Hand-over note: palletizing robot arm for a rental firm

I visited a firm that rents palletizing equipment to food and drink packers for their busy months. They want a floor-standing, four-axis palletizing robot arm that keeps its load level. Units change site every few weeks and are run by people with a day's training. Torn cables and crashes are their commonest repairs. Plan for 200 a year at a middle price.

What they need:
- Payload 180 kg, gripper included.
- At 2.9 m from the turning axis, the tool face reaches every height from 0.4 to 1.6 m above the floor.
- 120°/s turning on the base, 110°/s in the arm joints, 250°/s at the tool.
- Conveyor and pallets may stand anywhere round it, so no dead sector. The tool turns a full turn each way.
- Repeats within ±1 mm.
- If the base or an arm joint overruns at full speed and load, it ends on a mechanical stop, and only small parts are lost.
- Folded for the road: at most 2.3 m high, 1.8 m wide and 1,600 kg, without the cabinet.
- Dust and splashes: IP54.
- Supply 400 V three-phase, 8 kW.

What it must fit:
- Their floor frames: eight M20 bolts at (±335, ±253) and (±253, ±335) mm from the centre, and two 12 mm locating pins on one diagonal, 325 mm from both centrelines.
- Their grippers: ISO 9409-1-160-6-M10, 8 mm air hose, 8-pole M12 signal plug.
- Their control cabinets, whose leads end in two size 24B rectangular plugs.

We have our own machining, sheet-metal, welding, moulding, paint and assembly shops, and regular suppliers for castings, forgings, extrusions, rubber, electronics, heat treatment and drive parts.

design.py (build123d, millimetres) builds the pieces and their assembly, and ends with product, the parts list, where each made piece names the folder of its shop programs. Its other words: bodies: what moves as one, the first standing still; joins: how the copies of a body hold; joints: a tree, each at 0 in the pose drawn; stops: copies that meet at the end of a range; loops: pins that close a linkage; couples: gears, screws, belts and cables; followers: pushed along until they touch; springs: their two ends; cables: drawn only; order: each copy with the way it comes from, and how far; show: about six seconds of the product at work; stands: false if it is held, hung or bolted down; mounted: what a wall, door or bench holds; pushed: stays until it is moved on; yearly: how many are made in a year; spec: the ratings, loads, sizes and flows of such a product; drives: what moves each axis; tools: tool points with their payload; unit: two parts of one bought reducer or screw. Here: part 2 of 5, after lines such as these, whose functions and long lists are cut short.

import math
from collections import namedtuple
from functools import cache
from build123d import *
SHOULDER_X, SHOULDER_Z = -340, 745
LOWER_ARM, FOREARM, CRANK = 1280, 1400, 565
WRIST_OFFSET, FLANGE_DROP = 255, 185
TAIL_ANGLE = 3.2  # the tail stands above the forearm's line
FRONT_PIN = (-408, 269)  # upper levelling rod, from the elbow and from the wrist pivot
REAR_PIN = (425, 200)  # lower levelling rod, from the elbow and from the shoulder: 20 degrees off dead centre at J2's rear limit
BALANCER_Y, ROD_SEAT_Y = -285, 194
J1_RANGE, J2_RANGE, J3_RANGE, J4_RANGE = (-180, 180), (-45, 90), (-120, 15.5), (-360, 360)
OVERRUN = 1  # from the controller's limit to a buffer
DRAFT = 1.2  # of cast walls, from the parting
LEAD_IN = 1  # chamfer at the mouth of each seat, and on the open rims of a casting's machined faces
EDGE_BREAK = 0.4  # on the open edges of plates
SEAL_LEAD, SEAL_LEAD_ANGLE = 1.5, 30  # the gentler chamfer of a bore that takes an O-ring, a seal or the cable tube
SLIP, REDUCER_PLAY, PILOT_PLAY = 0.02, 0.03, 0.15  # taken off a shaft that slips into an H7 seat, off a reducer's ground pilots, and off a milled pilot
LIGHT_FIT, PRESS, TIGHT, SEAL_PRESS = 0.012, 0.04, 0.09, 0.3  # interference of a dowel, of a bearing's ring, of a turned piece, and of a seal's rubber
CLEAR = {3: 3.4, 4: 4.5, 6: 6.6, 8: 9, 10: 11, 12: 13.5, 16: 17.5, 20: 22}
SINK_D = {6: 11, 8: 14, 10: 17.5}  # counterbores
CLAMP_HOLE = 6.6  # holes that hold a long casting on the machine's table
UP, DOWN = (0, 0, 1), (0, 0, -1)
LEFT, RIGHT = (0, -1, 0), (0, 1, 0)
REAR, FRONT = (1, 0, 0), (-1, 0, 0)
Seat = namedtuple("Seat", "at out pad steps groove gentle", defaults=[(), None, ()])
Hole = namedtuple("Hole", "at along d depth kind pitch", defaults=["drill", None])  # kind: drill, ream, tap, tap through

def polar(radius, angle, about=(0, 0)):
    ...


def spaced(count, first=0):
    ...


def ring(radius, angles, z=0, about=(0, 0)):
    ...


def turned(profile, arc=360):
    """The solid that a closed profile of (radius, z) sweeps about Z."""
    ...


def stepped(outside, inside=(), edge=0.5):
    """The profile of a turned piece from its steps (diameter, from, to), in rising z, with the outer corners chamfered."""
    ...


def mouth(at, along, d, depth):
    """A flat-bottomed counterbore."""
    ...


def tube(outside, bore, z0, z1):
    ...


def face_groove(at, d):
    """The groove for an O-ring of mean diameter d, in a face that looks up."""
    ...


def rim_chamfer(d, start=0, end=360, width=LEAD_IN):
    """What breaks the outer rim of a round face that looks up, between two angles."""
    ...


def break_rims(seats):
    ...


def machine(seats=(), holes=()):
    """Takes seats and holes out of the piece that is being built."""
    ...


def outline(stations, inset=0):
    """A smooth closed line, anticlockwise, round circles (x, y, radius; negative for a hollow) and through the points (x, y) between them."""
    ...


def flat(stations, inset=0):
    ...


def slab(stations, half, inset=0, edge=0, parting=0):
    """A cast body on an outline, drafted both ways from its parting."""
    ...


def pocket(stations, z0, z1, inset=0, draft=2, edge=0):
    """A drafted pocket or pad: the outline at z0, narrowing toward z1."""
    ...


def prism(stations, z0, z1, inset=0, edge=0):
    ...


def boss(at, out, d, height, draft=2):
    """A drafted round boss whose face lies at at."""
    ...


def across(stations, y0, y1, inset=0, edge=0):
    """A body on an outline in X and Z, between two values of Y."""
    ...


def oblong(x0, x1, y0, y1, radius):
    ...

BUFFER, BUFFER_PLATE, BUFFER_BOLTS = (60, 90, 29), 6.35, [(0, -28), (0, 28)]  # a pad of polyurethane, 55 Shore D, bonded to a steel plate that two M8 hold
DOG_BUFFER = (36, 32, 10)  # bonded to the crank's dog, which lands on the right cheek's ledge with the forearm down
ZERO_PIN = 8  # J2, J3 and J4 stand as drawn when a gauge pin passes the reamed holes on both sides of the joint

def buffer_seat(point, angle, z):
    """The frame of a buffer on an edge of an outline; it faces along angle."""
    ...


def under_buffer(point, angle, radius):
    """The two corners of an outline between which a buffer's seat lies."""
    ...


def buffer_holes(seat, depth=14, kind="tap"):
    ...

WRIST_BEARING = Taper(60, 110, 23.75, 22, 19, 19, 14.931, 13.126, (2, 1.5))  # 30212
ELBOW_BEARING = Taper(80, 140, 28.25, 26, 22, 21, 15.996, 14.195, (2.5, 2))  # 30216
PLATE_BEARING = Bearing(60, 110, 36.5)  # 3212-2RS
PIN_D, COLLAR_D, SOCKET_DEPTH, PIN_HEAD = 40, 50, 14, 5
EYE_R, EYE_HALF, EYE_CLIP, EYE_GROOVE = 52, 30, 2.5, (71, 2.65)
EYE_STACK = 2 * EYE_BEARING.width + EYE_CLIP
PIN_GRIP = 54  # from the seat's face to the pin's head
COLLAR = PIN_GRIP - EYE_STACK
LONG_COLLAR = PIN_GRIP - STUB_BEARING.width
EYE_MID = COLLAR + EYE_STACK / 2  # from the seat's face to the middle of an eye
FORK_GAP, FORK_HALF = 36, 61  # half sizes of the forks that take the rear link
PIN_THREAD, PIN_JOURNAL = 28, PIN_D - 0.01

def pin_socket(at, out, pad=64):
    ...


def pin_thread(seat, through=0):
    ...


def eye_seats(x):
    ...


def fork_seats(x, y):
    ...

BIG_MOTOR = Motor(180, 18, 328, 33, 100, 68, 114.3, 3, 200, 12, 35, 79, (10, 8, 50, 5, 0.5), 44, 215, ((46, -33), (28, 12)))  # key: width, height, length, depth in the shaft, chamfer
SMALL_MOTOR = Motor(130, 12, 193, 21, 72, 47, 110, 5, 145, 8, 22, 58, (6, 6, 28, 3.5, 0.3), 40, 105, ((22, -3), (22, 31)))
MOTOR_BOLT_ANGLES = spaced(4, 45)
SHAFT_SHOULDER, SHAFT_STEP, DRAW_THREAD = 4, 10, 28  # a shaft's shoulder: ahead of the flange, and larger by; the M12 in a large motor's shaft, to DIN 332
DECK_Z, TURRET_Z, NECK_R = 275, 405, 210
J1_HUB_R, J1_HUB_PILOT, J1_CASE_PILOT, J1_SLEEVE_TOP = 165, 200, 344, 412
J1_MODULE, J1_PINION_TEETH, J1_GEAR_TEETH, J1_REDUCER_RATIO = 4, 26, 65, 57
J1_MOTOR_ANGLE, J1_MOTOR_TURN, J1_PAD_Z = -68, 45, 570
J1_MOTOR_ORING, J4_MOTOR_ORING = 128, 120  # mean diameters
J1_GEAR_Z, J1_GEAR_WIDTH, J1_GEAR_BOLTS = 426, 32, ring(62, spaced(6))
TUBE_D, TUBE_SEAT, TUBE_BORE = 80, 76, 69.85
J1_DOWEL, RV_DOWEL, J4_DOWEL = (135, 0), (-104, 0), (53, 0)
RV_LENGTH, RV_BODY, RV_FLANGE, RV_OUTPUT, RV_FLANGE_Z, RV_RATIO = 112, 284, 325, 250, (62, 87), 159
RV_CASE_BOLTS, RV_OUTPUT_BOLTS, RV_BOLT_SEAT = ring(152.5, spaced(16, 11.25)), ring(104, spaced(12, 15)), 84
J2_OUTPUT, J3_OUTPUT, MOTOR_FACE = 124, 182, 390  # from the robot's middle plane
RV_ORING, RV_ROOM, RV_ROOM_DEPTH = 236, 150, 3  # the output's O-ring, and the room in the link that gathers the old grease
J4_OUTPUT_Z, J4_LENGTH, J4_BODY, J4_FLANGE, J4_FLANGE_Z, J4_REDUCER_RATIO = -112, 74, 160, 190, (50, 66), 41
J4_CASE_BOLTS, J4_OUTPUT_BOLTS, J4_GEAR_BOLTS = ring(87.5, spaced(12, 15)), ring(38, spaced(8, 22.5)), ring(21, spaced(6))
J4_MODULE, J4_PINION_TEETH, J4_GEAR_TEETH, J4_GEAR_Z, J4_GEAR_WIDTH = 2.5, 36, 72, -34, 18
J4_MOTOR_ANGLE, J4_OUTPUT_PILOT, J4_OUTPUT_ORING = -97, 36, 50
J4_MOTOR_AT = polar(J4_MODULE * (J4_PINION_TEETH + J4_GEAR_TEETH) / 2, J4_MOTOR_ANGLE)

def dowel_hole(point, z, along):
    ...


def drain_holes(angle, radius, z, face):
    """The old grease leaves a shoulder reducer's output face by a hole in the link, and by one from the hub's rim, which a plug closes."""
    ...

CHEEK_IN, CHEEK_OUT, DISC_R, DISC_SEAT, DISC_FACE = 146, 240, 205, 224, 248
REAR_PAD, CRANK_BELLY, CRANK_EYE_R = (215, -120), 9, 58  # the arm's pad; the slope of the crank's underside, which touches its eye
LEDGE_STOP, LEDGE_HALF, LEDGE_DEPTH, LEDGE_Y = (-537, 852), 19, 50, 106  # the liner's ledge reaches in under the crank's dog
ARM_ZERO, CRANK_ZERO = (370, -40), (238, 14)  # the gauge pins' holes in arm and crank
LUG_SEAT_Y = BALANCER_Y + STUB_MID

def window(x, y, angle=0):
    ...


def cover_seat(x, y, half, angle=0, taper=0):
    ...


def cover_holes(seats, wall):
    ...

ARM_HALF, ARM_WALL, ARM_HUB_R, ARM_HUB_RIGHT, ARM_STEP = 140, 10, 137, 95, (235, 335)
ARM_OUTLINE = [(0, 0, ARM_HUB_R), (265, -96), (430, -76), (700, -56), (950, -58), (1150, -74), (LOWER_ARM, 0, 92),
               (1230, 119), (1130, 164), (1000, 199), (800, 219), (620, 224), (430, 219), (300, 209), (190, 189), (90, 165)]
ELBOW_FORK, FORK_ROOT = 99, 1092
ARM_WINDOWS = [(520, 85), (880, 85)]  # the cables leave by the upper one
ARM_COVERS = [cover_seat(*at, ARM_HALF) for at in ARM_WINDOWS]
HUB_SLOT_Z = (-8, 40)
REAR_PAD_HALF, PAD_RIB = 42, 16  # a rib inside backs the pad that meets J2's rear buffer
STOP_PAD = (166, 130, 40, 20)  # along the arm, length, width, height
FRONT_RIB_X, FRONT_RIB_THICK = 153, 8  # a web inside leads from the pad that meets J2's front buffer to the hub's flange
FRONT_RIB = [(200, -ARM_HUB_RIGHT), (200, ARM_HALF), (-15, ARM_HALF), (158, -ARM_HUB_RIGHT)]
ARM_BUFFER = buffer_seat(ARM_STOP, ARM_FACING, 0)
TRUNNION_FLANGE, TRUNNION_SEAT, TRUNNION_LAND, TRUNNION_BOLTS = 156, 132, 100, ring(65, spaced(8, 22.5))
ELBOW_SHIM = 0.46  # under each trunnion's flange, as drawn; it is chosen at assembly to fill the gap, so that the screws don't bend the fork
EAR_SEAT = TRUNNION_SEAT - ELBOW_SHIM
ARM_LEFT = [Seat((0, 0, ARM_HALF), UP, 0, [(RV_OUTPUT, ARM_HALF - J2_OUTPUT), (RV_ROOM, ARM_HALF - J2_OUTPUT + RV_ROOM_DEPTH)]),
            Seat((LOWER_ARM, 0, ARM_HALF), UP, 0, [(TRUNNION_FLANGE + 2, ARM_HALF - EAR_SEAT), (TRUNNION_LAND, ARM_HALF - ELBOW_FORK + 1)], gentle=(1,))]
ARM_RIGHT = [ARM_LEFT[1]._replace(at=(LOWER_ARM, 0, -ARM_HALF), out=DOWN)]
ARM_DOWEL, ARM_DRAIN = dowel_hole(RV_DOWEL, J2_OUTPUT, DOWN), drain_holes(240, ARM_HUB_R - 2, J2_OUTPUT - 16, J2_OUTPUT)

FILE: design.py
ARM_HOLES = [
    *[Hole((x, y, J2_OUTPUT), DOWN, 16, 30, "tap through") for x, y, _ in RV_OUTPUT_BOLTS],
    *[Hole((LOWER_ARM + x, y, s * EAR_SEAT), (0, 0, -s), 10, TRUNNION_SEAT - ELBOW_FORK + 1, "tap through") for x, y, _ in TRUNNION_BOLTS for s in (-1, 1)],
    Hole((*ARM_ZERO, -ARM_HALF), UP, ZERO_PIN, ARM_WALL + 4, "ream"),
    *ARM_DRAIN,
    *cover_holes(ARM_COVERS, ARM_WALL),
    *buffer_holes(ARM_BUFFER, 20, "tap through"),
]
ARM_CLAMP_HOLES = [Hole((x, 0, side * ARM_HALF), (0, 0, -side), CLAMP_HOLE, ARM_WALL + 2) for x in (450, 700, 1000) for side in (1, -1)]


def arm_step(inset=0):
    """The right side steps in at the hub, to pass the crank."""
    x0, x1 = ARM_STEP
    return across([(-300, -250, 20), (x1 + 40, -250, 20), (x1 + 20, -ARM_HALF - 32, 20), (x0 - 10, -ARM_HUB_RIGHT - 60, 60), (-300, -ARM_HUB_RIGHT - 20, 20)], -300, 300, -inset)


@cache
def arm_skin():
    along, length, width, height = STOP_PAD
    with BuildPart() as skin:
        add(slab(ARM_OUTLINE, ARM_HALF, edge=5))
        add(arm_step(), mode=Mode.SUBTRACT)
        add(pocket(oblong(REAR_PAD[0] - REAR_PAD_HALF, REAR_PAD[0] + REAR_PAD_HALF, REAR_PAD[1], REAR_PAD[1] + 32, 5), HUB_SLOT_Z[1] + 2, ARM_HALF - 3, draft=DRAFT))
        with BuildSketch(Plane(origin=(along, 177, 5), x_dir=UP, z_dir=(-0.24, 0.97, 0))):
            SlotOverall(length, width)
        extrude(amount=height + 6, taper=8)
        with BuildSketch(Plane(ARM_BUFFER)):
            RectangleRounded(BUFFER[0] + 2, BUFFER[1] + 2, 5)
        extrude(amount=-ARM_WALL)
    return skin.part


@cache
def arm_room():
    """The hollow, with the fork's gap, the hub's cable slot and the windows."""
    with BuildPart() as room:
        add(slab(ARM_OUTLINE, ARM_HALF - ARM_WALL, ARM_WALL, 10))
        add(arm_step(ARM_WALL), mode=Mode.SUBTRACT)
        with Locations((FORK_ROOT - 14, 0, 0)):
            Box(400, 600, 400, align=(Align.MIN, Align.CENTER, Align.CENTER), mode=Mode.SUBTRACT)
        add(boss((0, 0, J2_OUTPUT - 29), DOWN, 2 * ARM_HUB_R + 4, 50, 20), mode=Mode.SUBTRACT)
        with BuildSketch(Plane.YZ.offset(REAR_PAD[0])):
            Polygon((REAR_PAD[1], HUB_SLOT_Z[1]), (REAR_PAD[1] + 45, HUB_SLOT_Z[1]), (200, ARM_HALF - 20), (200, ARM_HALF), (REAR_PAD[1], ARM_HALF), align=None)
        extrude(amount=PAD_RIB / 2, both=True, mode=Mode.SUBTRACT)
        with BuildSketch(Plane.YZ.offset(FRONT_RIB_X)):
            Polygon(*FRONT_RIB, align=None)
        extrude(amount=FRONT_RIB_THICK / 2, both=True, mode=Mode.SUBTRACT)
        add(slab(oblong(FORK_ROOT, LOWER_ARM + 130, -130, 220, 12), ELBOW_FORK, edge=5))
        add(prism(oblong(FORK_ROOT - 40, FORK_ROOT + 30, -52, 158, 12), -ELBOW_FORK + 9, ELBOW_FORK - 9))
        slot = [(-170, -10, 10), (-170, -170, 10), (215, -170, 10), (215, -85, 10), (60, -40, 10), (-60, -10, 10)]
        add([pocket(slot, 0, z) for z in HUB_SLOT_Z])
        add([pocket(window(*at), -ARM_HALF + ARM_WALL + 5, -ARM_HALF - 25, draft=4) for at in ARM_WINDOWS])
    return room.part


def make_lower_arm():
    with BuildPart() as arm:
        add(arm_skin())
        add(arm_room(), mode=Mode.SUBTRACT)
        machine(ARM_LEFT + ARM_RIGHT, [*ARM_HOLES, ARM_DOWEL, *ARM_CLAMP_HOLES])
    return arm.part


# ---------------------------------------------------------------- forearm: X from the elbow to the tail, Y up, Z to the left
TAIL = polar(CRANK, TAIL_ANGLE)
FOREARM_OUTLINE = [(-FOREARM, 0, 80), (-1290, -48), (-1100, -3), (-840, 43), (-560, 82), (-430, 90), (-320, 85), (-230, 67), (-160, 29), (-115, -12), (0, 0, 94),
                   (130, -8), (210, 30), (310, 44), (410, 25), (470, 1), (*TAIL, 60),
                   (500, 135), (410, 187), (288, 242), (145, 285), (0, 307), (-200, 316), (-460, 294), (-750, 243), (-1060, 172), (-1280, 114)]
FOREARM_WALL, TIP_HALF, FOREARM_HALF, CREASE_X, TAIL_X = 9, 58, 95, 237, 515
TIP_FACE, ELBOW_FACE = 60, 96
TAIL_ROOT, TIP_SLOT = 440, 16
HUB_RIBS = [oblong(-18, 18, -90, -65, 8), oblong(-FOREARM - 14, -FOREARM + 14, -78, -38, 4)]  # join the two hubs at elbow and wrist, and feed the left ones
FOREARM_TAPER = (FOREARM_HALF - TIP_HALF) / (FOREARM + CREASE_X)
FOREARM_WINDOWS = [(-1000, 100, 11), (-480, 190, 6), (115, 185, -10)]  # place and angle
FOREARM_COVERS = [cover_seat(x, y, TIP_HALF + (FOREARM + x) * FOREARM_TAPER, angle, math.degrees(math.atan(FOREARM_TAPER))) for x, y, angle in FOREARM_WINDOWS]
FOREARM_HOLES = cover_holes(FOREARM_COVERS, FOREARM_WALL)
ELBOW_SHOULDER, TIP_SHOULDER = 53, 25  # where the bearing cups stop
FOREARM_LEFT = [Seat((0, 0, ELBOW_FACE), UP, 166, [(ELBOW_BEARING.outside - PRESS, ELBOW_FACE - ELBOW_SHOULDER), (125, ELBOW_FACE - 39)]),
                Seat((-FOREARM, 0, TIP_FACE), UP, 138, [(WRIST_BEARING.outside - PRESS, TIP_FACE - TIP_SHOULDER), (98, TIP_FACE - TIP_SHOULDER + 3), (80, TIP_FACE + 1)])]
FOREARM_RIGHT = [s._replace(at=(*s.at[:2], -s.at[2]), out=DOWN) for s in FOREARM_LEFT]
TAIL_SEATS = fork_seats(*TAIL)
FOREARM_CLAMP_HOLES = [Hole((x, y, side * (TIP_HALF + (FOREARM + x) * FOREARM_TAPER)), (0, 0, -side), CLAMP_HOLE, 2 * FOREARM_WALL) for x, y in ((-105, 30), (100, 30), (-1300, 0)) for side in (1, -1)]


def forearm_plan(inset=0):
    """Seen from above the forearm widens from the wrist to a crease behind the elbow, and narrows to the tail's fork."""
    tip = TIP_HALF - 120 * FOREARM_TAPER
    side = [(-FOREARM - 120, tip), (CREASE_X, FOREARM_HALF), (TAIL_X, FORK_HALF - 1), (CRANK + 100, FORK_HALF - 1)]
    with BuildPart() as plan:
        with BuildSketch(Plane.XZ) as section:
            Polygon(*[(x, inset - z) for x, z in side], *[(x, z - inset) for x, z in side[::-1]], align=None)
            fillet([v for v in section.vertices() if 0 < v.X < CRANK], 150)
        extrude(amount=400, both=True)
    return plan.part


def forearm_body(inset, edge):
    with BuildPart() as body:
        add(slab(FOREARM_OUTLINE, FOREARM_HALF + 5, inset))
        add(forearm_plan(inset), mode=Mode.INTERSECT)
        fillet([e for e in body.edges() if e.bounding_box().size.Y > 0 and min(abs(v.Z) for v in e.vertices()) > 30 and e.geom_type != GeomType.LINE], edge)
    return body.part


@cache
def forearm_skin():
    with BuildPart() as skin:
        add(forearm_body(0, 5))
        add([boss(s.at, s.out, s.pad, 12) for s in FOREARM_LEFT + FOREARM_RIGHT + TAIL_SEATS[1:]])
    return skin.part


def fork_gap(pin, stations):
    """The gap of a fork that takes the rear link, with the pad on which the collar seats."""
    with BuildPart() as gap:
        add(slab(stations, FORK_GAP, edge=4))
        add(boss((*pin, -EYE_MID + 2), UP, COLLAR_D - 3, 8, 10), mode=Mode.SUBTRACT)
    return gap.part


@cache
def forearm_room():
    """The hollow, with the cable slot in the nose, the tail's fork and the windows."""
    with BuildPart() as room:
        add(forearm_body(FOREARM_WALL, 8))
        with Locations((TAIL_ROOT - 14, 0, 0)):
            Box(400, 800, 400, align=(Align.MIN, Align.CENTER, Align.CENTER), mode=Mode.SUBTRACT)
        for side in (-1, 1):
            add([boss((0, 0, side * 40), (0, 0, -side), 174, 60), boss((-FOREARM, 0, side * TIP_SLOT), (0, 0, -side), 146, 60)], mode=Mode.SUBTRACT)
        add(Pos(-FOREARM, 0) * slab([(-105, -20, 10), (-30, -20, 10), (45, 50, 10), (140, 75, 10), (140, 150, 10), (-105, 150, 10)], TIP_SLOT - 0.5))
        with Locations((-FOREARM, 0, 0)):
            Cylinder(48, 60, mode=Mode.SUBTRACT)
        add([prism(rib, -half, half) for rib, half in zip(HUB_RIBS, (ELBOW_SHOULDER, TIP_SHOULDER))], mode=Mode.SUBTRACT)
        add(fork_gap(TAIL, oblong(TAIL_ROOT, CRANK + 95, -100, 200, 10)))
        add([pocket(window(*at), -45, -FOREARM_HALF - 20, draft=4) for at in FOREARM_WINDOWS])
    return room.part


def make_forearm():
    with BuildPart() as forearm:
        add(forearm_skin())
        add(forearm_room(), mode=Mode.SUBTRACT)
        machine(FOREARM_LEFT + TAIL_SEATS[:1])
        machine(FOREARM_RIGHT + TAIL_SEATS[1:], FOREARM_HOLES + FOREARM_CLAMP_HOLES)
    return forearm.part


# ---------------------------------------------------------------- crank: X from the shoulder to its pin, Z to the left
# The link pulls beside the flange, so the crank is a closed box, which wraps round the lower arm's hub; only a broad web passes behind that hub.
CRANK_FLANGE_R, CRANK_HUB_R, CRANK_BACK, CRANK_WEB, CRANK_FACE, CRANK_WALL = 136, 108, -CHEEK_IN + 3, -ARM_HUB_RIGHT - 6, -35, 13
CRANK_PARTING = CRANK_BACK + 3
CRANK_WRAP, CRANK_FACING = ARM_HUB_R + 7, 119  # the box's face toward the lower arm; it carries the buffer that meets that arm
CRANK_STOP = polar(360, CRANK_FACING - 90, polar(-CRANK_WRAP, CRANK_FACING))
CRANK_BUFFER = buffer_seat(CRANK_STOP, CRANK_FACING, CRANK_PARTING) * Rot(DRAFT, 0, 0) * Pos(0, -50)
CRANK_GAP = [(535, -135, 10), (CRANK + 85, -135, 10), (CRANK + 85, 120, 10), (405, 120, 10), (405, 52, 10), (500, -64, -20)]  # its root clears the rear link in every pose
CRANK_BELLY_START = polar(200, 180 + CRANK_BELLY, polar(CRANK_EYE_R + 4 + 200, CRANK_BELLY - 90, (CRANK, 0)))
CRANK_SIDE = [(0, 0, -CRANK_WRAP), (28, -168, 24), (115, -115, 72), (*CRANK_BELLY_START, -200), (CRANK, 0, CRANK_EYE_R + 4), under_buffer(CRANK_STOP, CRANK_FACING, 25)[0]]
CRANK_PLAN = [(-20, CRANK_BACK + 20, 20), (400, CRANK_BACK + 40, 40), (535, -FORK_HALF - 29, -30), (CRANK + 90, -FORK_HALF + 21, 20), (CRANK + 90, FORK_HALF - 21, 20), (412, FORK_HALF - 26, 25),
              (305, CRANK_FACE + 65, -65), (130, CRANK_FACE - 60, 60), (-20, CRANK_WEB - 5, 20)]
CRANK_HIGHEST = TAIL_ANGLE - J3_RANGE[0] + OVERRUN  # here a dog on the web lands on the turret's ledge, before the forearm reaches the plugs of J4's motor
DOG_FACING = 270 - CRANK_HIGHEST
DOG_STOP = polar(SHOULDER_Z - LEDGE_STOP[1] - DOG_BUFFER[2], DOG_FACING, polar(LEDGE_STOP[0] - SHOULDER_X, -CRANK_HIGHEST))
DOG_SEAT = buffer_seat(DOG_STOP, DOG_FACING, CRANK_PARTING) * Rot(DRAFT, 0, 0) * Pos(0, -DOG_BUFFER[1] / 2)
DOG_CORNERS = [(13, 14, 8), (19, 2, 2), (-24, -5, -5)]  # along its face, behind it, radius
DOG = [(*polar(along, DOG_FACING - 90, polar(-behind, DOG_FACING, DOG_STOP)), radius) for along, behind, radius in DOG_CORNERS]
CRANK_WEB_SIDE = [(0, 0, CRANK_HUB_R), (25, -160, 22), (308, -12, 15), (300, 70, -60), *DOG, (130, 45, 60)]
CRANK_WEB_SECTION = [(0, CRANK_BACK), (ARM_STEP[1] - 5, CRANK_BACK), (ARM_STEP[0], CRANK_WEB), (0, CRANK_WEB)]  # it thins where the lower arm steps out
CRANK_POCKET = [(0, CRANK_WEB + 1), (92, CRANK_WEB + 1), (90, CRANK_PARTING + 8), (83, CRANK_PARTING + 1), (0, CRANK_PARTING + 1)]  # keeps the walls even; a short rib in from its rim carries the drain
CRANK_WINDOWS = [((150, -135, CRANK_FACE + 25), UP), ((368, -30, CRANK_BACK - 25), DOWN)]  # the ends of the core's prints
CRANK_NOTCH, CRANK_NOTCH_Z = [(385, -135, 15), (480, -135, 15), (462, -42, 18), (412, -55, 18)], 39  # passes the corner of J1's motor
CRANK_RIGHT = [Seat((0, 0, -J3_OUTPUT - 5), DOWN, 2 * CRANK_FLANGE_R - 2, [(RV_OUTPUT, 5), (RV_ROOM, 5 + RV_ROOM_DEPTH)]), fork_seats(CRANK, 0)[1]]
CRANK_LEFT = fork_seats(CRANK, 0)[:1]
CRANK_DOWEL, CRANK_DRAIN = dowel_hole(RV_DOWEL, -J3_OUTPUT, UP), drain_holes(180, CRANK_HUB_R, (CRANK_PARTING + CRANK_WEB) / 2, -J3_OUTPUT)
CRANK_HOLES = [*[Hole((x, y, -J3_OUTPUT), UP, 16, 27, "tap") for x, y, _ in RV_OUTPUT_BOLTS], Hole((*CRANK_ZERO, CRANK_BACK), UP, ZERO_PIN, CRANK_WALL + 4, "ream"),
               *CRANK_DRAIN, *buffer_holes(CRANK_BUFFER, 20, "tap through")]
CRANK_CLAMP_HOLES = [Hole((*p, CRANK_WEB), DOWN, CLAMP_HOLE, CRANK_WEB - CRANK_BACK + 1) for p in ((135, 85), (155, 15), (175, 58))]


@cache
def crank_skin():
    with BuildPart() as skin:
        add(slab(CRANK_SIDE, 160, parting=CRANK_PARTING))
        add(across(CRANK_PLAN, -250, 250), mode=Mode.INTERSECT)
        with BuildPart():
            add(slab(CRANK_WEB_SIDE, 160, parting=CRANK_PARTING))
            add(Rot(0, 0, 180) * turned(CRANK_WEB_SECTION), mode=Mode.INTERSECT)
        fillet([e for e in skin.edges(Select.NEW) if min(v.Z for v in e.vertices()) > CRANK_PARTING + 1], 14)
        add(pocket(CRANK_NOTCH, FORK_HALF + 1, CRANK_NOTCH_Z, edge=6), mode=Mode.SUBTRACT)
        add(boss(CRANK_RIGHT[0].at, DOWN, CRANK_RIGHT[0].pad, J3_OUTPUT + 5 + CRANK_PARTING, DRAFT))
        add(boss(CRANK_RIGHT[1].at, DOWN, CRANK_RIGHT[1].pad, 6))
        add(turned(CRANK_POCKET), mode=Mode.SUBTRACT)
        add(pocket(oblong(-CRANK_HUB_R + 4, -48, -16, 16, 12), CRANK_PARTING, CRANK_WEB - 3))
    return skin.part


@cache
def crank_room():
    """The hollow with its two windows."""
    with BuildPart() as room:
        add(slab(CRANK_SIDE, 160, CRANK_WALL, parting=CRANK_PARTING))
        add(across(CRANK_PLAN, -250, 250, CRANK_WALL), mode=Mode.INTERSECT)
        add([prism(CRANK_GAP, -200, 200, -CRANK_WALL), prism(CRANK_NOTCH, CRANK_NOTCH_Z - CRANK_WALL, FORK_HALF, -CRANK_WALL)], mode=Mode.SUBTRACT)
        add([boss(at, out, 40, 45, 3) for at, out in CRANK_WINDOWS])
    return room.part


def make_crank():
    with BuildPart() as crank:
        add(crank_skin())
        add([crank_room(), fork_gap((CRANK, 0), CRANK_GAP)], mode=Mode.SUBTRACT)
        machine(CRANK_LEFT)
        machine(CRANK_RIGHT, [*CRANK_HOLES, CRANK_DOWEL, *CRANK_CLAMP_HOLES])
    return crank.part


# ---------------------------------------------------------------- rear link and levelling rods: X from eye to eye, Z to the left
LINK_HALF, LINK_WEB = 25, 12
LINK_OUTLINE = [(0, 0, EYE_R + 3), (70, -82), (230, -143), (430, -189), (640, -207), (850, -191), (1050, -148), (1210, -84), (LOWER_ARM, 0, EYE_R + 3),
                (1190, 30), (1050, -29), (850, -79), (640, -97), (430, -78), (230, -27), (90, 30)]
LINK_POCKET = [(135, -48, 38), (230, -128), (430, -175), (640, -193), (850, -177), (1050, -133), (1145, -50, 38), (1050, -44), (850, -93), (640, -111), (430, -92), (230, -42)]
ROD_HALF, ROD_WEB, ROD_FLANGE = 17, 10, 12
Rod = namedtuple("Rod", "length depth bow")  # bow: points of the middle line between the eyes
UPPER_ROD = Rod(FOREARM, 86, ())
LOWER_ROD = Rod(LOWER_ARM, 86, ((190, -74), (390, -113), (600, -114), (830, -88), (1100, -38)))  # clears the right cheek until the arm lies on its buffer
LINK_PARTING, ROD_PARTING = LINK_HALF - LINK_WEB + 1, ROD_HALF - ROD_WEB + 1
LINK_CLAMP_HOLES = [Hole((x, -46, LINK_HALF), DOWN, CLAMP_HOLE, 2 * LINK_HALF + 1) for x in (66, LOWER_ARM - 66)]


def near_eyes(rod, distance):
    """The two points of a rod's middle line that lie so far from its eyes."""
    (x0, y0), (x1, y1) = (rod.bow[0], rod.bow[-1]) if rod.bow else [(rod.length / 2, 0)] * 2
    return (distance, round(y0 * distance / x0)), (rod.length - distance, round(y1 * distance / (rod.length - x1)))

def rod_clamp_holes(rod):
    return [Hole((*p, ROD_HALF), DOWN, CLAMP_HOLE, ROD_WEB + 1) for p in near_eyes(rod, 115)]


def rod_outline(rod, ends, half):
    first, last = ends
    return [(*first, half), *[(x, y - half) for x, y in rod.bow], (*last, half), *[(x, y + half) for x, y in rod.bow[::-1]]]


def eye_boss(x, parting):
    return Pos(x, 0) * turned([(0, -EYE_HALF), (EYE_R - 4, -EYE_HALF), (EYE_R - 1, -EYE_HALF + 3), (EYE_R, parting), (EYE_R - 0.5, EYE_HALF - 3), (EYE_R - 4, EYE_HALF), (0, EYE_HALF)])


@cache
def link_skin():
    with BuildPart() as skin:
        add(slab(LINK_OUTLINE, LINK_HALF, edge=4, parting=LINK_PARTING))
        add(pocket(LINK_POCKET, -LINK_HALF - 1, LINK_HALF - LINK_WEB, draft=3, edge=5), mode=Mode.SUBTRACT)
        add([eye_boss(x, LINK_PARTING) for x in (0, LOWER_ARM)])
    return skin.part


def make_rear_link():
    with BuildPart() as link:
        add(link_skin())
        for seats in zip(eye_seats(0), eye_seats(LOWER_ARM)):
            machine(seats)
        machine(holes=LINK_CLAMP_HOLES)
    return link.part


@cache
def rod_skin(rod):
    with BuildPart() as skin:
        add(slab(rod_outline(rod, near_eyes(rod, 0), rod.depth / 2), ROD_HALF, edge=4, parting=ROD_PARTING))
        add(pocket(rod_outline(rod, near_eyes(rod, 88), rod.depth / 2 - ROD_FLANGE), -ROD_HALF - 1, ROD_HALF - ROD_WEB, draft=3, edge=5), mode=Mode.SUBTRACT)
        add([eye_boss(x, ROD_PARTING) for x in (0, rod.length)])
    return skin.part


def make_rod(rod):
    with BuildPart() as part:
        add(rod_skin(rod))
        for seats in zip(eye_seats(0), eye_seats(rod.length)):
            machine(seats)
        machine(holes=rod_clamp_holes(rod))
    return part.part


def make_upper_rod():
    return make_rod(UPPER_ROD)


def make_lower_rod():
    return make_rod(LOWER_ROD)


# ---------------------------------------------------------------- levelling plate: about the elbow, z = 0 in its middle, Z to the left
PLATE_HALF, PLATE_WEB = 20, 11
PLATE_PARTING = PLATE_HALF - PLATE_WEB + 1
PLATE_Y = ROD_SEAT_Y - 2 - PLATE_HALF
PLATE_OUTLINE = [(0, 0, 104), (*REAR_PIN, 46), (360, 262, 66), (0, 900, -650), (*FRONT_PIN, 58), (-428, 205, 32), (-170, 25, 68)]
PLATE_POCKET = [(0, 0, -88), (112, 10, 15), (340, 165, 22), (335, 255, 22), (0, 900, -672), (-315, 230, 25), (-335, 165, 25), (-120, -5, 15)]
PLATE_HUB_Y, PLATE_SHOULDER_Y = 205, 158
PLATE_GROOVE, PLATE_CLIP = (116.1, 3.05), 2.77
PLATE_SEATS = [Seat((0, 0, PLATE_Y - PLATE_HUB_Y), DOWN, 150, [(PLATE_BEARING.outside - PRESS, PLATE_HUB_Y - PLATE_SHOULDER_Y), (96, PLATE_HUB_Y - PLATE_Y + PLATE_HALF + 0.4)],
                    (PLATE_GROOVE[0], PLATE_HUB_Y - PLATE_SHOULDER_Y - PLATE_BEARING.width - PLATE_GROOVE[1], PLATE_GROOVE[1])),
               *[pin_socket((*p, PLATE_Y - ROD_SEAT_Y), DOWN) for p in (REAR_PIN, FRONT_PIN)]]
PLATE_HOLES = [pin_thread(s, 2 * PLATE_HALF + 3 - SOCKET_DEPTH) for s in PLATE_SEATS[1:]]
PLATE_CLAMP_HOLES = [Hole((x, y, PLATE_HALF), DOWN, CLAMP_HOLE, PLATE_WEB + 2) for x, y in ((-280, 200), (220, 190), (0, 150))]


@cache
def plate_skin():
    with BuildPart() as skin:
        add(slab(PLATE_OUTLINE, PLATE_HALF, edge=3, parting=PLATE_PARTING))
        add(pocket(PLATE_POCKET, -PLATE_HALF - 1, PLATE_HALF - PLATE_WEB, draft=4, edge=5), mode=Mode.SUBTRACT)
        add([boss(s.at, s.out, s.pad, -s.at[2] - PLATE_HALF + 2, 10) for s in PLATE_SEATS])
    return skin.part


def make_levelling_plate():
    with BuildPart() as plate:
        add(plate_skin())
        machine(PLATE_SEATS, PLATE_HOLES + PLATE_CLAMP_HOLES)
        break_rims(PLATE_SEATS)
    return plate.part


# ---------------------------------------------------------------- wrist: about the flange's axis, z = 0 at the pivot's height
BOWL_R, BOWL_BOTTOM, BOWL_WALL, BOWL_LEAN, LID_Z = 128, -87, 12, 0.29, -12
WRIST_NECK_R, WRIST_NECK_Z = 91, -150
EAR = (WRIST_OFFSET + FRONT_PIN[0], FRONT_PIN[1])
EAR_Y, EAR_WEB = (136, ROD_SEAT_Y), 16
PIVOT_R, PIVOT_IN, PIVOT_LEFT, CAP_D, CAP_THICK, CAP_SEAT = 80, 63, -120, 166, 10, 130
SHAFT_SEAT_Y, SHAFT_BOLTS = 150, ring(52, spaced(6, 30))
EAR_OUTLINE = [(-118, BOWL_BOTTOM + 6, 6), (150, BOWL_BOTTOM + 6, 6), (WRIST_OFFSET, 0, PIVOT_R), (215, 230, -140), (*EAR, 80)]
EAR_POCKET = [(-100, -58, 12), (140, -58, 12), (150, 60, 12), (-78, 262, 12), (*EAR, -60), (-186, 195, 10)]
WRIST_ARM = [(60, BOWL_BOTTOM + 6, 6), (150, BOWL_BOTTOM + 6, 6), (WRIST_OFFSET, 0, PIVOT_R), (95, 35, -45), (60, LID_Z - 10, 6)]
RIM = [(EAR_Y[0], 236), (100, 180), (50, 112), (0, 54), (-40, 17), (-80, -3), (-BOWL_R - 4, LID_Z - 2)]  # the bowl's top edge, in Y and Z
LID_R, LID_THICK, PAD_HALF, PAD_TOP, GEAR_ROOM_R, PINION_ROOM_R = 116, 8, 68, 8, 97, 51
LID_BOLTS, LID_DOWELS = ring(106, (-35, 11, 59, 107, 156, 205), LID_Z), ring(106, (-13, 182), LID_Z)
PAD_OUTLINE = oblong(J4_MOTOR_AT[0] - PAD_HALF, J4_MOTOR_AT[0] + PAD_HALF, J4_MOTOR_AT[1] - PAD_HALF, J4_MOTOR_AT[1] + PAD_HALF, 8)
LID_OUTLINE = [(0, 0, LID_R), (PAD_OUTLINE[3][0] - 20, -100, -12), *PAD_OUTLINE[3:], PAD_OUTLINE[0], (PAD_OUTLINE[0][0] + 20, -112, -12)]
MOTOR_BOSS = oblong(J4_MOTOR_AT[0] - 62, J4_MOTOR_AT[0] + 62, J4_MOTOR_AT[1] - 62, J4_MOTOR_AT[1] + 50, 12)
J4_MOTOR_BOLTS = ring(SMALL_MOTOR.bolt_circle / 2, MOTOR_BOLT_ANGLES, LID_Z, J4_MOTOR_AT)
INNER_BOLTS, OUTER_BOLTS = J4_MOTOR_BOLTS[:2], J4_MOTOR_BOLTS[2:]  # the outer two go through the lid into the boss
AIR_PORT, TOOL_PORT = (55, EAR_Y[0], 32), (100, EAR_Y[0] + EAR_WEB, 32)  # the gripper's air and signals leave through the ear's web
EAR_FOOT = 76  # the steel foot of the collar that carries the levelling pin
J4_ZERO_Z = -134
J4_SEAT = J4_OUTPUT_Z + J4_FLANGE_Z[0]
WRIST_TOP = [Seat((0, 0, LID_Z), UP, 2 * LID_R + 2, [(2 * GEAR_ROOM_R, LID_Z - J4_SEAT), (J4_BODY, LID_Z - J4_SEAT + 22)], gentle=(1,)), Seat((*J4_MOTOR_AT, LID_Z), UP, 0, [(2 * PINION_ROOM_R, 43)])]
WRIST_LEFT = [Seat((WRIST_OFFSET, PIVOT_LEFT, 0), LEFT, 2 * PIVOT_R - 4, [(CAP_SEAT, 16), (80, -PIVOT_LEFT - PIVOT_IN + 1)])]
WRIST_RIGHT = [Seat((WRIST_OFFSET, ROD_SEAT_Y, 0), RIGHT, 0, [(CAP_SEAT, ROD_SEAT_Y - SHAFT_SEAT_Y), (80, ROD_SEAT_Y - 104)]), Seat((EAR[0], ROD_SEAT_Y, EAR[1]), RIGHT, 0, [(EAR_FOOT, SOCKET_DEPTH)])]
WRIST_DOWELS = [Hole(p, DOWN, 6, 11, "ream") for p in LID_DOWELS]
WRIST_HOLES = [
    *[Hole((x, y, J4_SEAT), DOWN, 8, 17, "tap") for x, y, _ in J4_CASE_BOLTS],
    *[Hole(p, DOWN, 6, 15, "tap") for p in LID_BOLTS],
    *[Hole(p, DOWN, 8, 21, "tap") for p in OUTER_BOLTS],
    *[Hole((WRIST_OFFSET + x, SHAFT_SEAT_Y, z), LEFT, 8, 20, "tap") for x, z, _ in SHAFT_BOLTS],
    pin_thread(WRIST_RIGHT[1]),
    Hole(AIR_PORT, RIGHT, 13.157, EAR_WEB + 1, "tap through", 1.337),  # G1/4
    Hole(TOOL_PORT, LEFT, 16, EAR_WEB + 1, "tap through", 1.5),
    Hole((0, WRIST_NECK_R, J4_ZERO_Z), LEFT, ZERO_PIN, 14, "ream"),
]


def bowl_section(z, wall, rear):
    front = -BOWL_R - BOWL_LEAN * (z - BOWL_BOTTOM)
    far = EAR_Y[0] if wall else EAR_Y[1]
    return Pos(0, 0, z) * Face(outline([(front + BOWL_R, 0, BOWL_R - wall), (rear - 6, -BOWL_R + wall + 6, 6), (rear - 6, far - 6, 6), (front + wall + 6, far - 6, 6)]))


@cache
def wrist_body():
    with BuildPart() as body:
        loft([bowl_section(z, 0, 10) for z in (BOWL_BOTTOM, 236)], ruled=True)
        add(Solid.make_loft([bowl_section(z, BOWL_WALL, 60).outer_wire() for z in (LID_Z - 4, 260)], ruled=True), mode=Mode.SUBTRACT)
        with BuildSketch(Plane.YZ):
            with BuildLine():
                Spline(*RIM)
                Polyline(RIM[-1], (RIM[-1][0], 300), (RIM[0][0], 300), RIM[0])
            make_face()
        extrude(amount=300, both=True, mode=Mode.SUBTRACT)
        with Locations((-110, 0, LID_Z - 4)):
            Box(300, 600, 400, align=(Align.MIN, Align.MIN, Align.MIN), mode=Mode.SUBTRACT)
        add(prism([(0, 0, BOWL_R - 0.5), (100, 130, 20), (0, 130, 20)], BOWL_BOTTOM, LID_Z - 4))
        add(boss((0, 0, LID_Z), UP, 2 * LID_R + 2, 6, 10))
        add(across(EAR_OUTLINE, *EAR_Y))
        add([across(WRIST_ARM, PIVOT_LEFT + 2, PIVOT_LEFT + 46), across(WRIST_ARM, 106, EAR_Y[0] + 5)])
        add([boss((WRIST_OFFSET, y0, 0), LEFT, 2 * PIVOT_R - 4, y1 - y0, 0) for y0, y1 in ((PIVOT_LEFT, -PIVOT_IN), (PIVOT_IN, EAR_Y[0] + 5))])
        add(prism(MOTOR_BOSS, BOWL_BOTTOM, LID_Z))
        add(boss((0, 0, WRIST_NECK_Z), DOWN, 2 * WRIST_NECK_R - 2, BOWL_BOTTOM - WRIST_NECK_Z + 2, DRAFT))
        # clearance round reducer and shaft, and pockets that keep the walls even
        add(boss((0, 0, J4_SEAT - 21), UP, J4_BODY + 3, 70, 0.5), mode=Mode.SUBTRACT)
        add(boss((WRIST_OFFSET, 105, 0), RIGHT, 86, 45), mode=Mode.SUBTRACT)
        add(across(EAR_POCKET, EAR_Y[0] + EAR_WEB, EAR_Y[1] + 1), mode=Mode.SUBTRACT)
        add([boss((x, y, LID_Z - 22), UP, d, 60, 3) for (x, y), d in (((-96, 104), 34), ((40, 124), 24), ((92, 100), 24))], mode=Mode.SUBTRACT)
        add(prism(LID_OUTLINE, LID_Z, LID_Z + 30, -0.5), mode=Mode.SUBTRACT)
    return body.part


def make_wrist():
    with BuildPart() as wrist:
        add(wrist_body())
        for seat in WRIST_TOP + WRIST_LEFT + WRIST_RIGHT:
            machine([seat])
        machine(holes=WRIST_HOLES + WRIST_DOWELS)
    return wrist.part


# The motor plate is also the lid of the wrist's gear room; z = 0 is its underside.
PAPER = 0.5  # its gasket
LID_UNDER = LID_Z + PAPER
PAD_HEIGHT = PAD_TOP - LID_UNDER
LID_SEATS = [Seat((*J4_MOTOR_AT, PAD_HEIGHT), UP, 0, [(SMALL_MOTOR.spigot, 6), (100, PAD_HEIGHT + 1)])]
LID_RIM = (-54, 203)  # the round part of its outline
J4_GREASE = (30, 60)
# One dowel stands in a reamed hole, the other in a slot that points at it
LID_DOWEL = Hole((*LID_DOWELS[0][:2], LID_THICK), DOWN, 6, LID_THICK + 1, "ream")
LID_SLOT_ANGLE = math.degrees(math.atan2(LID_DOWELS[0][1] - LID_DOWELS[1][1], LID_DOWELS[0][0] - LID_DOWELS[1][0]))
LID_SLOT = [(*polar(side, LID_SLOT_ANGLE, LID_DOWELS[1]), (6 + SLIP) / 2) for side in (-1, 1)]
LID_HOLES = [
    *[Hole((x, y, PAD_HEIGHT), DOWN, 8, PAD_HEIGHT, "tap through") for x, y, _ in INNER_BOLTS],
    *[Hole((x, y, PAD_HEIGHT), DOWN, CLEAR[8], PAD_HEIGHT + 1) for x, y, _ in OUTER_BOLTS],
    *[Hole((x, y, LID_THICK), DOWN, CLEAR[6], LID_THICK + 1) for x, y, _ in LID_BOLTS],
    Hole((*J4_GREASE, LID_THICK), DOWN, 10, LID_THICK, "tap through", 1),
]


def make_motor_plate():
    with BuildPart() as plate:
        extrude(flat(LID_OUTLINE), amount=LID_THICK, dir=UP)
        extrude(flat(PAD_OUTLINE), amount=PAD_HEIGHT, dir=UP)
        chamfer(plate.edges().group_by(Axis.Z)[0] + plate.edges().group_by(Axis.Z)[-1], EDGE_BREAK)
        add(Pos(0, 0, LID_THICK) * rim_chamfer(2 * LID_R, *LID_RIM, EDGE_BREAK), mode=Mode.SUBTRACT)
        machine(LID_SEATS, [*LID_HOLES, LID_DOWEL])
        add([face_groove(LID_SEATS[0].at, J4_MOTOR_ORING), prism(LID_SLOT, -1, LID_THICK + 1)], mode=Mode.SUBTRACT)
    return plate.part


def make_lid_gasket():
    with BuildPart() as gasket:
        with BuildSketch():
            Circle(LID_R)
            add(flat(MOTOR_BOSS))
            Circle(GEAR_ROOM_R + 1, mode=Mode.SUBTRACT)
            for points, d in (([J4_MOTOR_AT], 2 * PINION_ROOM_R + 2), (LID_BOLTS + LID_DOWELS, CLEAR[6]), (OUTER_BOLTS, CLEAR[8])):
                with Locations(*[p[:2] for p in points]):
                    Circle(d / 2, mode=Mode.SUBTRACT)
        extrude(amount=PAPER)
    return gasket.part


# ---------------------------------------------------------------- turned pieces
FLANGE_HEIGHT, FLANGE_WEB = J4_OUTPUT_Z + FLANGE_DROP, 20
# Tool side to ISO 9409-1-160-6-M10: recess 100 H7, six M10 on 160, pin hole 10 H7.
TOOL_FLANGE = stepped([(208, 0, 14), (192, 14, 33), (128, 33, FLANGE_HEIGHT), (J4_OUTPUT_PILOT - SLIP, FLANGE_HEIGHT, FLANGE_HEIGHT + 4)],
                      [(100, 0, 8), (98, 8, FLANGE_HEIGHT - FLANGE_WEB), (0, FLANGE_HEIGHT - FLANGE_WEB, FLANGE_HEIGHT + 4)], 1)
TOOL_HOLES = [*[Hole(p, UP, 10, 18, "tap") for p in ring(80, spaced(6, 30))], Hole((80, 0, 0), UP, 10, 12, "ream")]
FLANGE_BOLT_HOLES = [Hole((x, y, FLANGE_HEIGHT), DOWN, CLEAR[12], FLANGE_WEB + 1) for x, y, _ in J4_OUTPUT_BOLTS]
FLANGE_DOWEL, FLANGE_ZERO = dowel_hole(J4_DOWEL, FLANGE_HEIGHT, DOWN), Hole((0, 64, J4_ZERO_Z + FLANGE_DROP), LEFT, ZERO_PIN, 10, "ream")
FLANGE_DRAIN = Hole((0, 0, FLANGE_HEIGHT - FLANGE_WEB), UP, 10, FLANGE_WEB + 5, "tap through", 1)


def make_tool_flange():
    with BuildPart() as flange:
        add(turned(TOOL_FLANGE))
        machine(holes=[*TOOL_HOLES, *FLANGE_BOLT_HOLES, FLANGE_DOWEL, FLANGE_ZERO, FLANGE_DRAIN])
    return flange.part


# The right one reaches through the forearm into a recess of the left one, and a tie screw down its bore draws them together with 180 kN: they bend as one shaft, which both ears carry.
# The cups are pressed in; the journals are ground to g6 and slide into the cones by hand, so that no force of fitting passes the rollers or the seals.
# The tie screw clamps both cones and the spacer between them from shoulder to shoulder, and two jacking threads draw each trunnion again.
CONE_BACK, TRUNNION_FACE, TRUNNION_SINK = ELBOW_SHOULDER + ELBOW_BEARING.width, TRUNNION_SEAT + 17, 10.5
TRUNNION_END, TIE_GAP = 39, 1
TIE_D, TIE_SPIGOT, TIE_RECESS, TIE_SEAT = 78, 60, 76, 40  # the shaft between the cones, and its spigot; where the recess ends, and where the screw's head bears
TRUNNION = [(ELBOW_BEARING.bore - SLIP, TRUNNION_END, CONE_BACK), (TRUNNION_LAND - SLIP, CONE_BACK, TRUNNION_SEAT), (TRUNNION_FLANGE, TRUNNION_SEAT, TRUNNION_FACE)]
NOSE = -LUG_SEAT_Y
NUT_AT, NUT_THICK = PLATE_SHOULDER_Y + PLATE_BEARING.width, 11
LEFT_TRUNNION = stepped([*TRUNNION, (108, TRUNNION_FACE, NOSE - 21), (60, NOSE - 21, NOSE)], [(TIE_SPIGOT, TRUNNION_END, TIE_RECESS), (0, TIE_RECESS, NOSE - SOCKET_DEPTH), (PIN_D, NOSE - SOCKET_DEPTH, NOSE)], 1)
RIGHT_END, CABLE_BORE = NUT_AT + NUT_THICK + 2, 40
TIE_END, TIE_SHOULDER = TIE_GAP - TIE_RECESS, TIE_GAP - TRUNNION_END
RIGHT_TRUNNION = stepped([(TIE_SPIGOT - SLIP, TIE_END, TIE_SHOULDER), (TIE_D, TIE_SHOULDER, TRUNNION_END), *TRUNNION, (76, TRUNNION_FACE, PLATE_SHOULDER_Y), (PLATE_BEARING.bore, PLATE_SHOULDER_Y, RIGHT_END)],
                         [(0, TIE_END, -TIE_SEAT), (CABLE_BORE, -TIE_SEAT, RIGHT_END)], 1)
CABLE_EXIT = Seat((TIE_D / 2, 0, 0), REAR, 0, [(CABLE_BORE, TIE_D / 2 - 4)])  # along the lower arm, which keeps it facing the forearm's hollow
TIE_HOLE, TIE_THREAD = Hole((0, 0, TIE_END), UP, CLEAR[20], 3 - TIE_SEAT - TIE_END), Hole((0, 0, TIE_RECESS), UP, 20, 40, "tap")
RIGHT_THREAD = (PLATE_BEARING.bore, 2, RIGHT_END, NUT_AT - 2)  # diameter, pitch, from, to
TRUNNION_HOLES = [Hole((x, y, TRUNNION_FACE), DOWN, CLEAR[10], TRUNNION_FACE - TRUNNION_SEAT + 1) for x, y, _ in TRUNNION_BOLTS]
JACK_HOLES = [Hole(p, DOWN, 8, TRUNNION_FACE - TRUNNION_SEAT, "tap through") for p in ring(65, spaced(2), TRUNNION_FACE)]
NOSE_THREAD = pin_thread(pin_socket((0, 0, NOSE), UP))
# The spacer is ground to the length that gives the bearings their preload. The inner seals run on it, and keep it in line until the trunnions come; its window faces the cables' exit
INNER_SEAL, CONE_FRONT, ELBOW_SPACER_BORE = (95, 125, 12), CONE_BACK - ELBOW_BEARING.cone, ELBOW_BEARING.bore + 0.3
ELBOW_SPACER_END = [(INNER_SEAL[0] / 2, CONE_FRONT - 2 * SEAL_LEAD), (INNER_SEAL[0] / 2 - SEAL_LEAD, CONE_FRONT), (ELBOW_SPACER_BORE / 2 + LEAD_IN, CONE_FRONT), (ELBOW_SPACER_BORE / 2, CONE_FRONT - LEAD_IN)]
ELBOW_SPACER = [(r, -z) for r, z in ELBOW_SPACER_END[::-1]] + ELBOW_SPACER_END
SPACER_WINDOW = Seat((INNER_SEAL[0] / 2, 0, 0), REAR, 0, [(CABLE_BORE + 6, 18)])


def relief(thread):
    """The groove in which a thread runs out: diameter, from, to."""
    d, pitch, start, end = thread
    return d - 1.5 * pitch, *sorted((end, end + math.copysign(2 * pitch, end - start)))


def cut_relief(thread):
    d, z0, z1 = relief(thread)
    add(turned([(d / 2, z0), (d, z0), (d, z1), (d / 2, z1)]), mode=Mode.SUBTRACT)


def make_left_trunnion():
    with BuildPart() as trunnion:
        add(turned(LEFT_TRUNNION))
        machine(holes=[*TRUNNION_HOLES, *JACK_HOLES, NOSE_THREAD, TIE_THREAD])
        add([mouth(h.at, DOWN, SINK_D[10], TRUNNION_SINK) for h in TRUNNION_HOLES], mode=Mode.SUBTRACT)
    return trunnion.part


def make_right_trunnion():
    with BuildPart() as trunnion:
        add(turned(RIGHT_TRUNNION))
        cut_relief(RIGHT_THREAD)
        machine([CABLE_EXIT], [*TRUNNION_HOLES, *JACK_HOLES, TIE_HOLE])
        add([mouth(h.at, DOWN, SINK_D[10], TRUNNION_SINK) for h in TRUNNION_HOLES], mode=Mode.SUBTRACT)
    return trunnion.part


def make_elbow_spacer():
    with BuildPart() as spacer:
        add(turned(ELBOW_SPACER))
        machine([SPACER_WINDOW])
    return spacer.part


def make_elbow_shim():
    with BuildPart() as shim:
        with BuildSketch():
            Circle(TRUNNION_FLANGE / 2)
            Circle(TRUNNION_LAND / 2 + 0.5, mode=Mode.SUBTRACT)
            with Locations(*TRUNNION_BOLTS):
                Circle(CLEAR[10] / 2, mode=Mode.SUBTRACT)
        extrude(amount=ELBOW_SHIM)
    return shim.part


# The wrist pivot's shaft and what sits on it; z from the middle plane toward the right
TIP_BACK, SHAFT_FLANGE, SHAFT_BORE, WRIST_NUT_AT, WRIST_LAND = TIP_SHOULDER + WRIST_BEARING.width, 8, 36, PIVOT_LEFT + 14, 80 - SLIP
WRIST_SHAFT = stepped([(WRIST_BEARING.bore, PIVOT_LEFT + 1, TIP_BACK), (WRIST_LAND, TIP_BACK, SHAFT_SEAT_Y), (124, SHAFT_SEAT_Y, SHAFT_SEAT_Y + SHAFT_FLANGE)], edge=1)
SHAFT_THREAD = (WRIST_BEARING.bore, 2, PIVOT_LEFT + 1, WRIST_NUT_AT + 4)
SHAFT_HOLES = [Hole((x, y, SHAFT_SEAT_Y + SHAFT_FLANGE), DOWN, CLEAR[8], SHAFT_FLANGE + 1) for x, y, _ in SHAFT_BOLTS]
SLEEVE_LENGTH, SPACER_HALF = -WRIST_NUT_AT - TIP_BACK, TIP_BACK - WRIST_BEARING.cone
WRIST_SLEEVE = stepped([(WRIST_LAND, 0, SLEEVE_LENGTH)], [(WRIST_BEARING.bore + 0.1, 0, SLEEVE_LENGTH)], 1)
# The spacer is ground to the length that gives the bearings their preload; its collar rests in the forearm's bore, and keeps it in line until the shaft comes.
WRIST_SPACER = stepped([(70, -SPACER_HALF, -20), (79.4, -20, 20), (70, 20, SPACER_HALF)], [(WRIST_BEARING.bore + 0.3, -SPACER_HALF, SPACER_HALF)])
WRIST_CAP = stepped([(CAP_SEAT + TIGHT, -8, 0), (CAP_D, 0, CAP_THICK)], [(118, -8, 1), (0, 1, CAP_THICK)], 1)


def make_wrist_shaft():
    with BuildPart() as shaft:
        add(turned(WRIST_SHAFT))
        add(tube(SHAFT_BORE, 0, PIVOT_LEFT, SHAFT_SEAT_Y + SHAFT_FLANGE), mode=Mode.SUBTRACT)
        cut_relief(SHAFT_THREAD)
        machine(holes=SHAFT_HOLES)
    return shaft.part


def make_wrist_sleeve():
    return turned(WRIST_SLEEVE)


def make_wrist_spacer():
    return turned(WRIST_SPACER)


def make_wrist_cap():
    return turned(WRIST_CAP)


# Pins: a pivot pin stands in a socket, z = 0 on the socket's face; a link pin goes through a fork, z = 0 in its middle
PIN_TOP, PIN_SINK, WASHER_THICK = PIN_GRIP + PIN_HEAD, 17, 16
PIVOT_PIN = stepped([(PIN_JOURNAL, 1 - SOCKET_DEPTH, PIN_GRIP), (COLLAR_D, PIN_GRIP, PIN_TOP)], [(CLEAR[16], 1 - SOCKET_DEPTH, PIN_TOP - PIN_SINK), (25.5, PIN_TOP - PIN_SINK, PIN_TOP)], 0.8)
LINK_PIN = stepped([(PIN_JOURNAL, 1 - FORK_HALF, EYE_STACK / 2), (COLLAR_D - SLIP, EYE_STACK / 2, FORK_HALF - 6)], edge=1)
LINK_PIN_THREAD = Hole((0, 0, 1 - FORK_HALF), UP, 16, 32, "tap")
COLLAR_RING = stepped([(COLLAR_D, 0, COLLAR)], [(PIN_D + 0.15, 0, COLLAR)], 0.8)
EAR_COLLAR = stepped([(EAR_FOOT - SLIP, -SOCKET_DEPTH, 0), (COLLAR_D, 0, COLLAR)], [(PIN_D + 0.15, -SOCKET_DEPTH, COLLAR)], 0.8)
# The shim is chosen for the preload. Its hub stays within the 32008's abutment; its thin rim passes between the cages and rests in the circlip, which keeps it in line until the pin comes.
EYE_CLIP_WIDTH, SHIM_HUB, SHIM_RELIEF = 4.5, 46, 0.75
SHIM_RIM = EYE_GROOVE[0] - 2 * EYE_CLIP_WIDTH - 0.8
EYE_SHIM = stepped([(SHIM_HUB, 0, SHIM_RELIEF), (SHIM_RIM, SHIM_RELIEF, EYE_CLIP - SHIM_RELIEF), (SHIM_HUB, EYE_CLIP - SHIM_RELIEF, EYE_CLIP)], [(PIN_D + 0.2, 0, EYE_CLIP)], 0)
LONG_COLLAR_RING = stepped([(60, 0, 16), (COLLAR_D, 16, LONG_COLLAR)], [(PIN_D + 0.15, 0, LONG_COLLAR)], 0.8)
END_WASHER = stepped([(56, 0, WASHER_THICK)], [(CLEAR[16], 0, WASHER_THICK)])
TUBE_LENGTH, TUBE_SHOULDER, LINER_SEAT, LINER_GRIP = 242, 25, 73, 18
TUBE_FOOT = DECK_Z - 6 - TUBE_SHOULDER
CABLE_TUBE = stepped([(TUBE_SEAT + TIGHT, 0, TUBE_SHOULDER), (TUBE_D, TUBE_SHOULDER, TUBE_LENGTH)],
                     [(TUBE_BORE, 0, TUBE_LENGTH - LINER_GRIP - 2), (LINER_SEAT, TUBE_LENGTH - LINER_GRIP - 2, TUBE_LENGTH)], 1)
# The liner keeps the harness off the steel, at both ends too; it is pressed in up to its collar, which lies under the gland
LINER_D, LINER_BORE, LINER_COLLAR, LINER_SKIRT = 69.4, 63.5, (78, 3), 5
TUBE_LINER = stepped([(LINER_D, -LINER_SKIRT, TUBE_LENGTH - LINER_GRIP), (LINER_SEAT + TIGHT, TUBE_LENGTH - LINER_GRIP, TUBE_LENGTH), (LINER_COLLAR[0], TUBE_LENGTH, TUBE_LENGTH + LINER_COLLAR[1])],
                     [(LINER_BORE, -LINER_SKIRT, TUBE_LENGTH + LINER_COLLAR[1])], 1)


def make_pivot_pin():
    return turned(PIVOT_PIN)


def make_link_pin():
    with BuildPart() as pin:
        add(turned(LINK_PIN))
        machine(holes=[LINK_PIN_THREAD])
    return pin.part


def make_collar():
    return turned(COLLAR_RING)


def make_ear_collar():
    return turned(EAR_COLLAR)


def make_eye_shim():
    return turned(EYE_SHIM)


def make_long_collar():
    return turned(LONG_COLLAR_RING)


def make_end_washer():
    return turned(END_WASHER)


def make_cable_tube():
    return turned(CABLE_TUBE)


def make_tube_liner():
    return turned(TUBE_LINER)


# ---------------------------------------------------------------- gears
# They run at 16 m/s, which takes ground flanks. The shop has no gear grinder, so they come with the reducers, as their maker's centre gears and input gears
BACKLASH, PRESSURE_ANGLE = 0.12, 20
Gear = namedtuple("Gear", "module teeth z0 z1 blank")


def tip_d(module, teeth):
    return module * (teeth + 2)


J1_PINION_Z, J1_PINION_LENGTH, J1_RELIEF, J1_WEB, J1_PILOT, J4_PILOT = J1_GEAR_Z - 2, J1_PAD_Z - SHAFT_SHOULDER - J1_GEAR_Z + 2, 52, 32, 100, 24
DRAW_WEB, RUN_OUT_D, RUN_OUT = 14, 43, 4  # J1's draw bolt bears on a web in the pinion; over it the keyway runs out into a groove
J1_BORE_FLOOR = J1_RELIEF + DRAW_WEB
J1_GEAR_HUB = J1_GEAR_Z - J1_SLEEVE_TOP
J1_PINION = Gear(J1_MODULE, J1_PINION_TEETH, 0, J1_GEAR_WIDTH + 4, stepped([(tip_d(J1_MODULE, J1_PINION_TEETH), 0, J1_GEAR_WIDTH + 4), (60, J1_GEAR_WIDTH + 4, J1_PINION_LENGTH)],
                                                                           [(46, 0, J1_RELIEF), (CLEAR[12], J1_RELIEF, J1_BORE_FLOOR), (RUN_OUT_D, J1_BORE_FLOOR, J1_BORE_FLOOR + RUN_OUT),
                                                                            (BIG_MOTOR.shaft, J1_BORE_FLOOR + RUN_OUT, J1_PINION_LENGTH)]))
J1_GEAR = Gear(J1_MODULE, J1_GEAR_TEETH, J1_GEAR_HUB, J1_GEAR_HUB + J1_GEAR_WIDTH,
               stepped([(J1_PILOT - SLIP, -4, 0), (150, 0, J1_GEAR_HUB), (tip_d(J1_MODULE, J1_GEAR_TEETH), J1_GEAR_HUB, J1_GEAR_HUB + J1_GEAR_WIDTH)], [(90, -4, J1_WEB), (200, J1_WEB, J1_GEAR_HUB + J1_GEAR_WIDTH)]))
J4_HUB = 14
J4_PINION_Z = J4_GEAR_Z - 2 - J4_HUB
J4_PINION_LENGTH = J4_HUB + J4_GEAR_WIDTH + 4
J4_PINION = Gear(J4_MODULE, J4_PINION_TEETH, J4_HUB, J4_PINION_LENGTH, stepped([(40, 0, J4_HUB), (tip_d(J4_MODULE, J4_PINION_TEETH), J4_HUB, J4_PINION_LENGTH)], [(SMALL_MOTOR.shaft, 0, J4_PINION_LENGTH)]))
J4_GEAR = Gear(J4_MODULE, J4_GEAR_TEETH, 0, J4_GEAR_WIDTH, stepped([(tip_d(J4_MODULE, J4_GEAR_TEETH), 0, J4_GEAR_WIDTH)], [(J4_PILOT, 0, J4_GEAR_WIDTH)]))
J4_SET_SCREW = Hole((20, 0, J4_HUB / 2), FRONT, 6, 10, "tap through")
J1_GEAR_HOLES = [Hole((x, y, J1_WEB), DOWN, CLEAR[8], J1_WEB + 1) for x, y, _ in J1_GEAR_BOLTS]
J4_GEAR_HOLES, J4_GEAR_SINK = [Hole((x, y, J4_GEAR_WIDTH), DOWN, CLEAR[6], J4_GEAR_WIDTH + 1) for x, y, _ in J4_GEAR_BOLTS], 6.5


def tooth_gaps(gear):
    """The ring of gaps round the teeth; a tooth's middle lies on +X."""
    pitch, alpha = gear.module * gear.teeth / 2, math.radians(PRESSURE_ANGLE)
    base, root, tip = pitch * math.cos(alpha), pitch - 1.25 * gear.module, pitch + gear.module + 0.3

    def half(r):
        roll = math.acos(min(base / r, 1))
        return math.degrees((math.pi * gear.module / 2 - BACKLASH) / (2 * pitch) + math.tan(alpha) - alpha - math.tan(roll) + roll)

    start = max(base, root + 0.3 * gear.module)
    radii = [start + (tip - start) * k / 4 for k in range(5)]
    foot = half(start) + math.degrees(0.15 * gear.module / root)
    edges = []
    for a in spaced(gear.teeth):
        b = a + 360 / gear.teeth
        edges += [Edge.make_spline([Vector(*polar(r, a + s * half(r))) for r in radii]) for s in (-1, 1)]
        edges += [Edge.make_line(polar(tip, a - half(tip)), polar(tip, a + half(tip))), Edge.make_line(polar(root, a + foot), polar(root, b - foot))]
        edges += [Edge.make_line(polar(start, a + half(start)), polar(root, a + foot)), Edge.make_line(polar(root, b - foot), polar(start, b - half(start)))]
    return Solid.extrude(Pos(0, 0, gear.z0) * Face(Wire.make_circle(tip + 5), [Wire.combine(edges)[0]]), (0, 0, gear.z1 - gear.z0))


def keyway_top(motor):
    return motor.shaft / 2 + motor.key[1] - motor.key[3] + 0.3
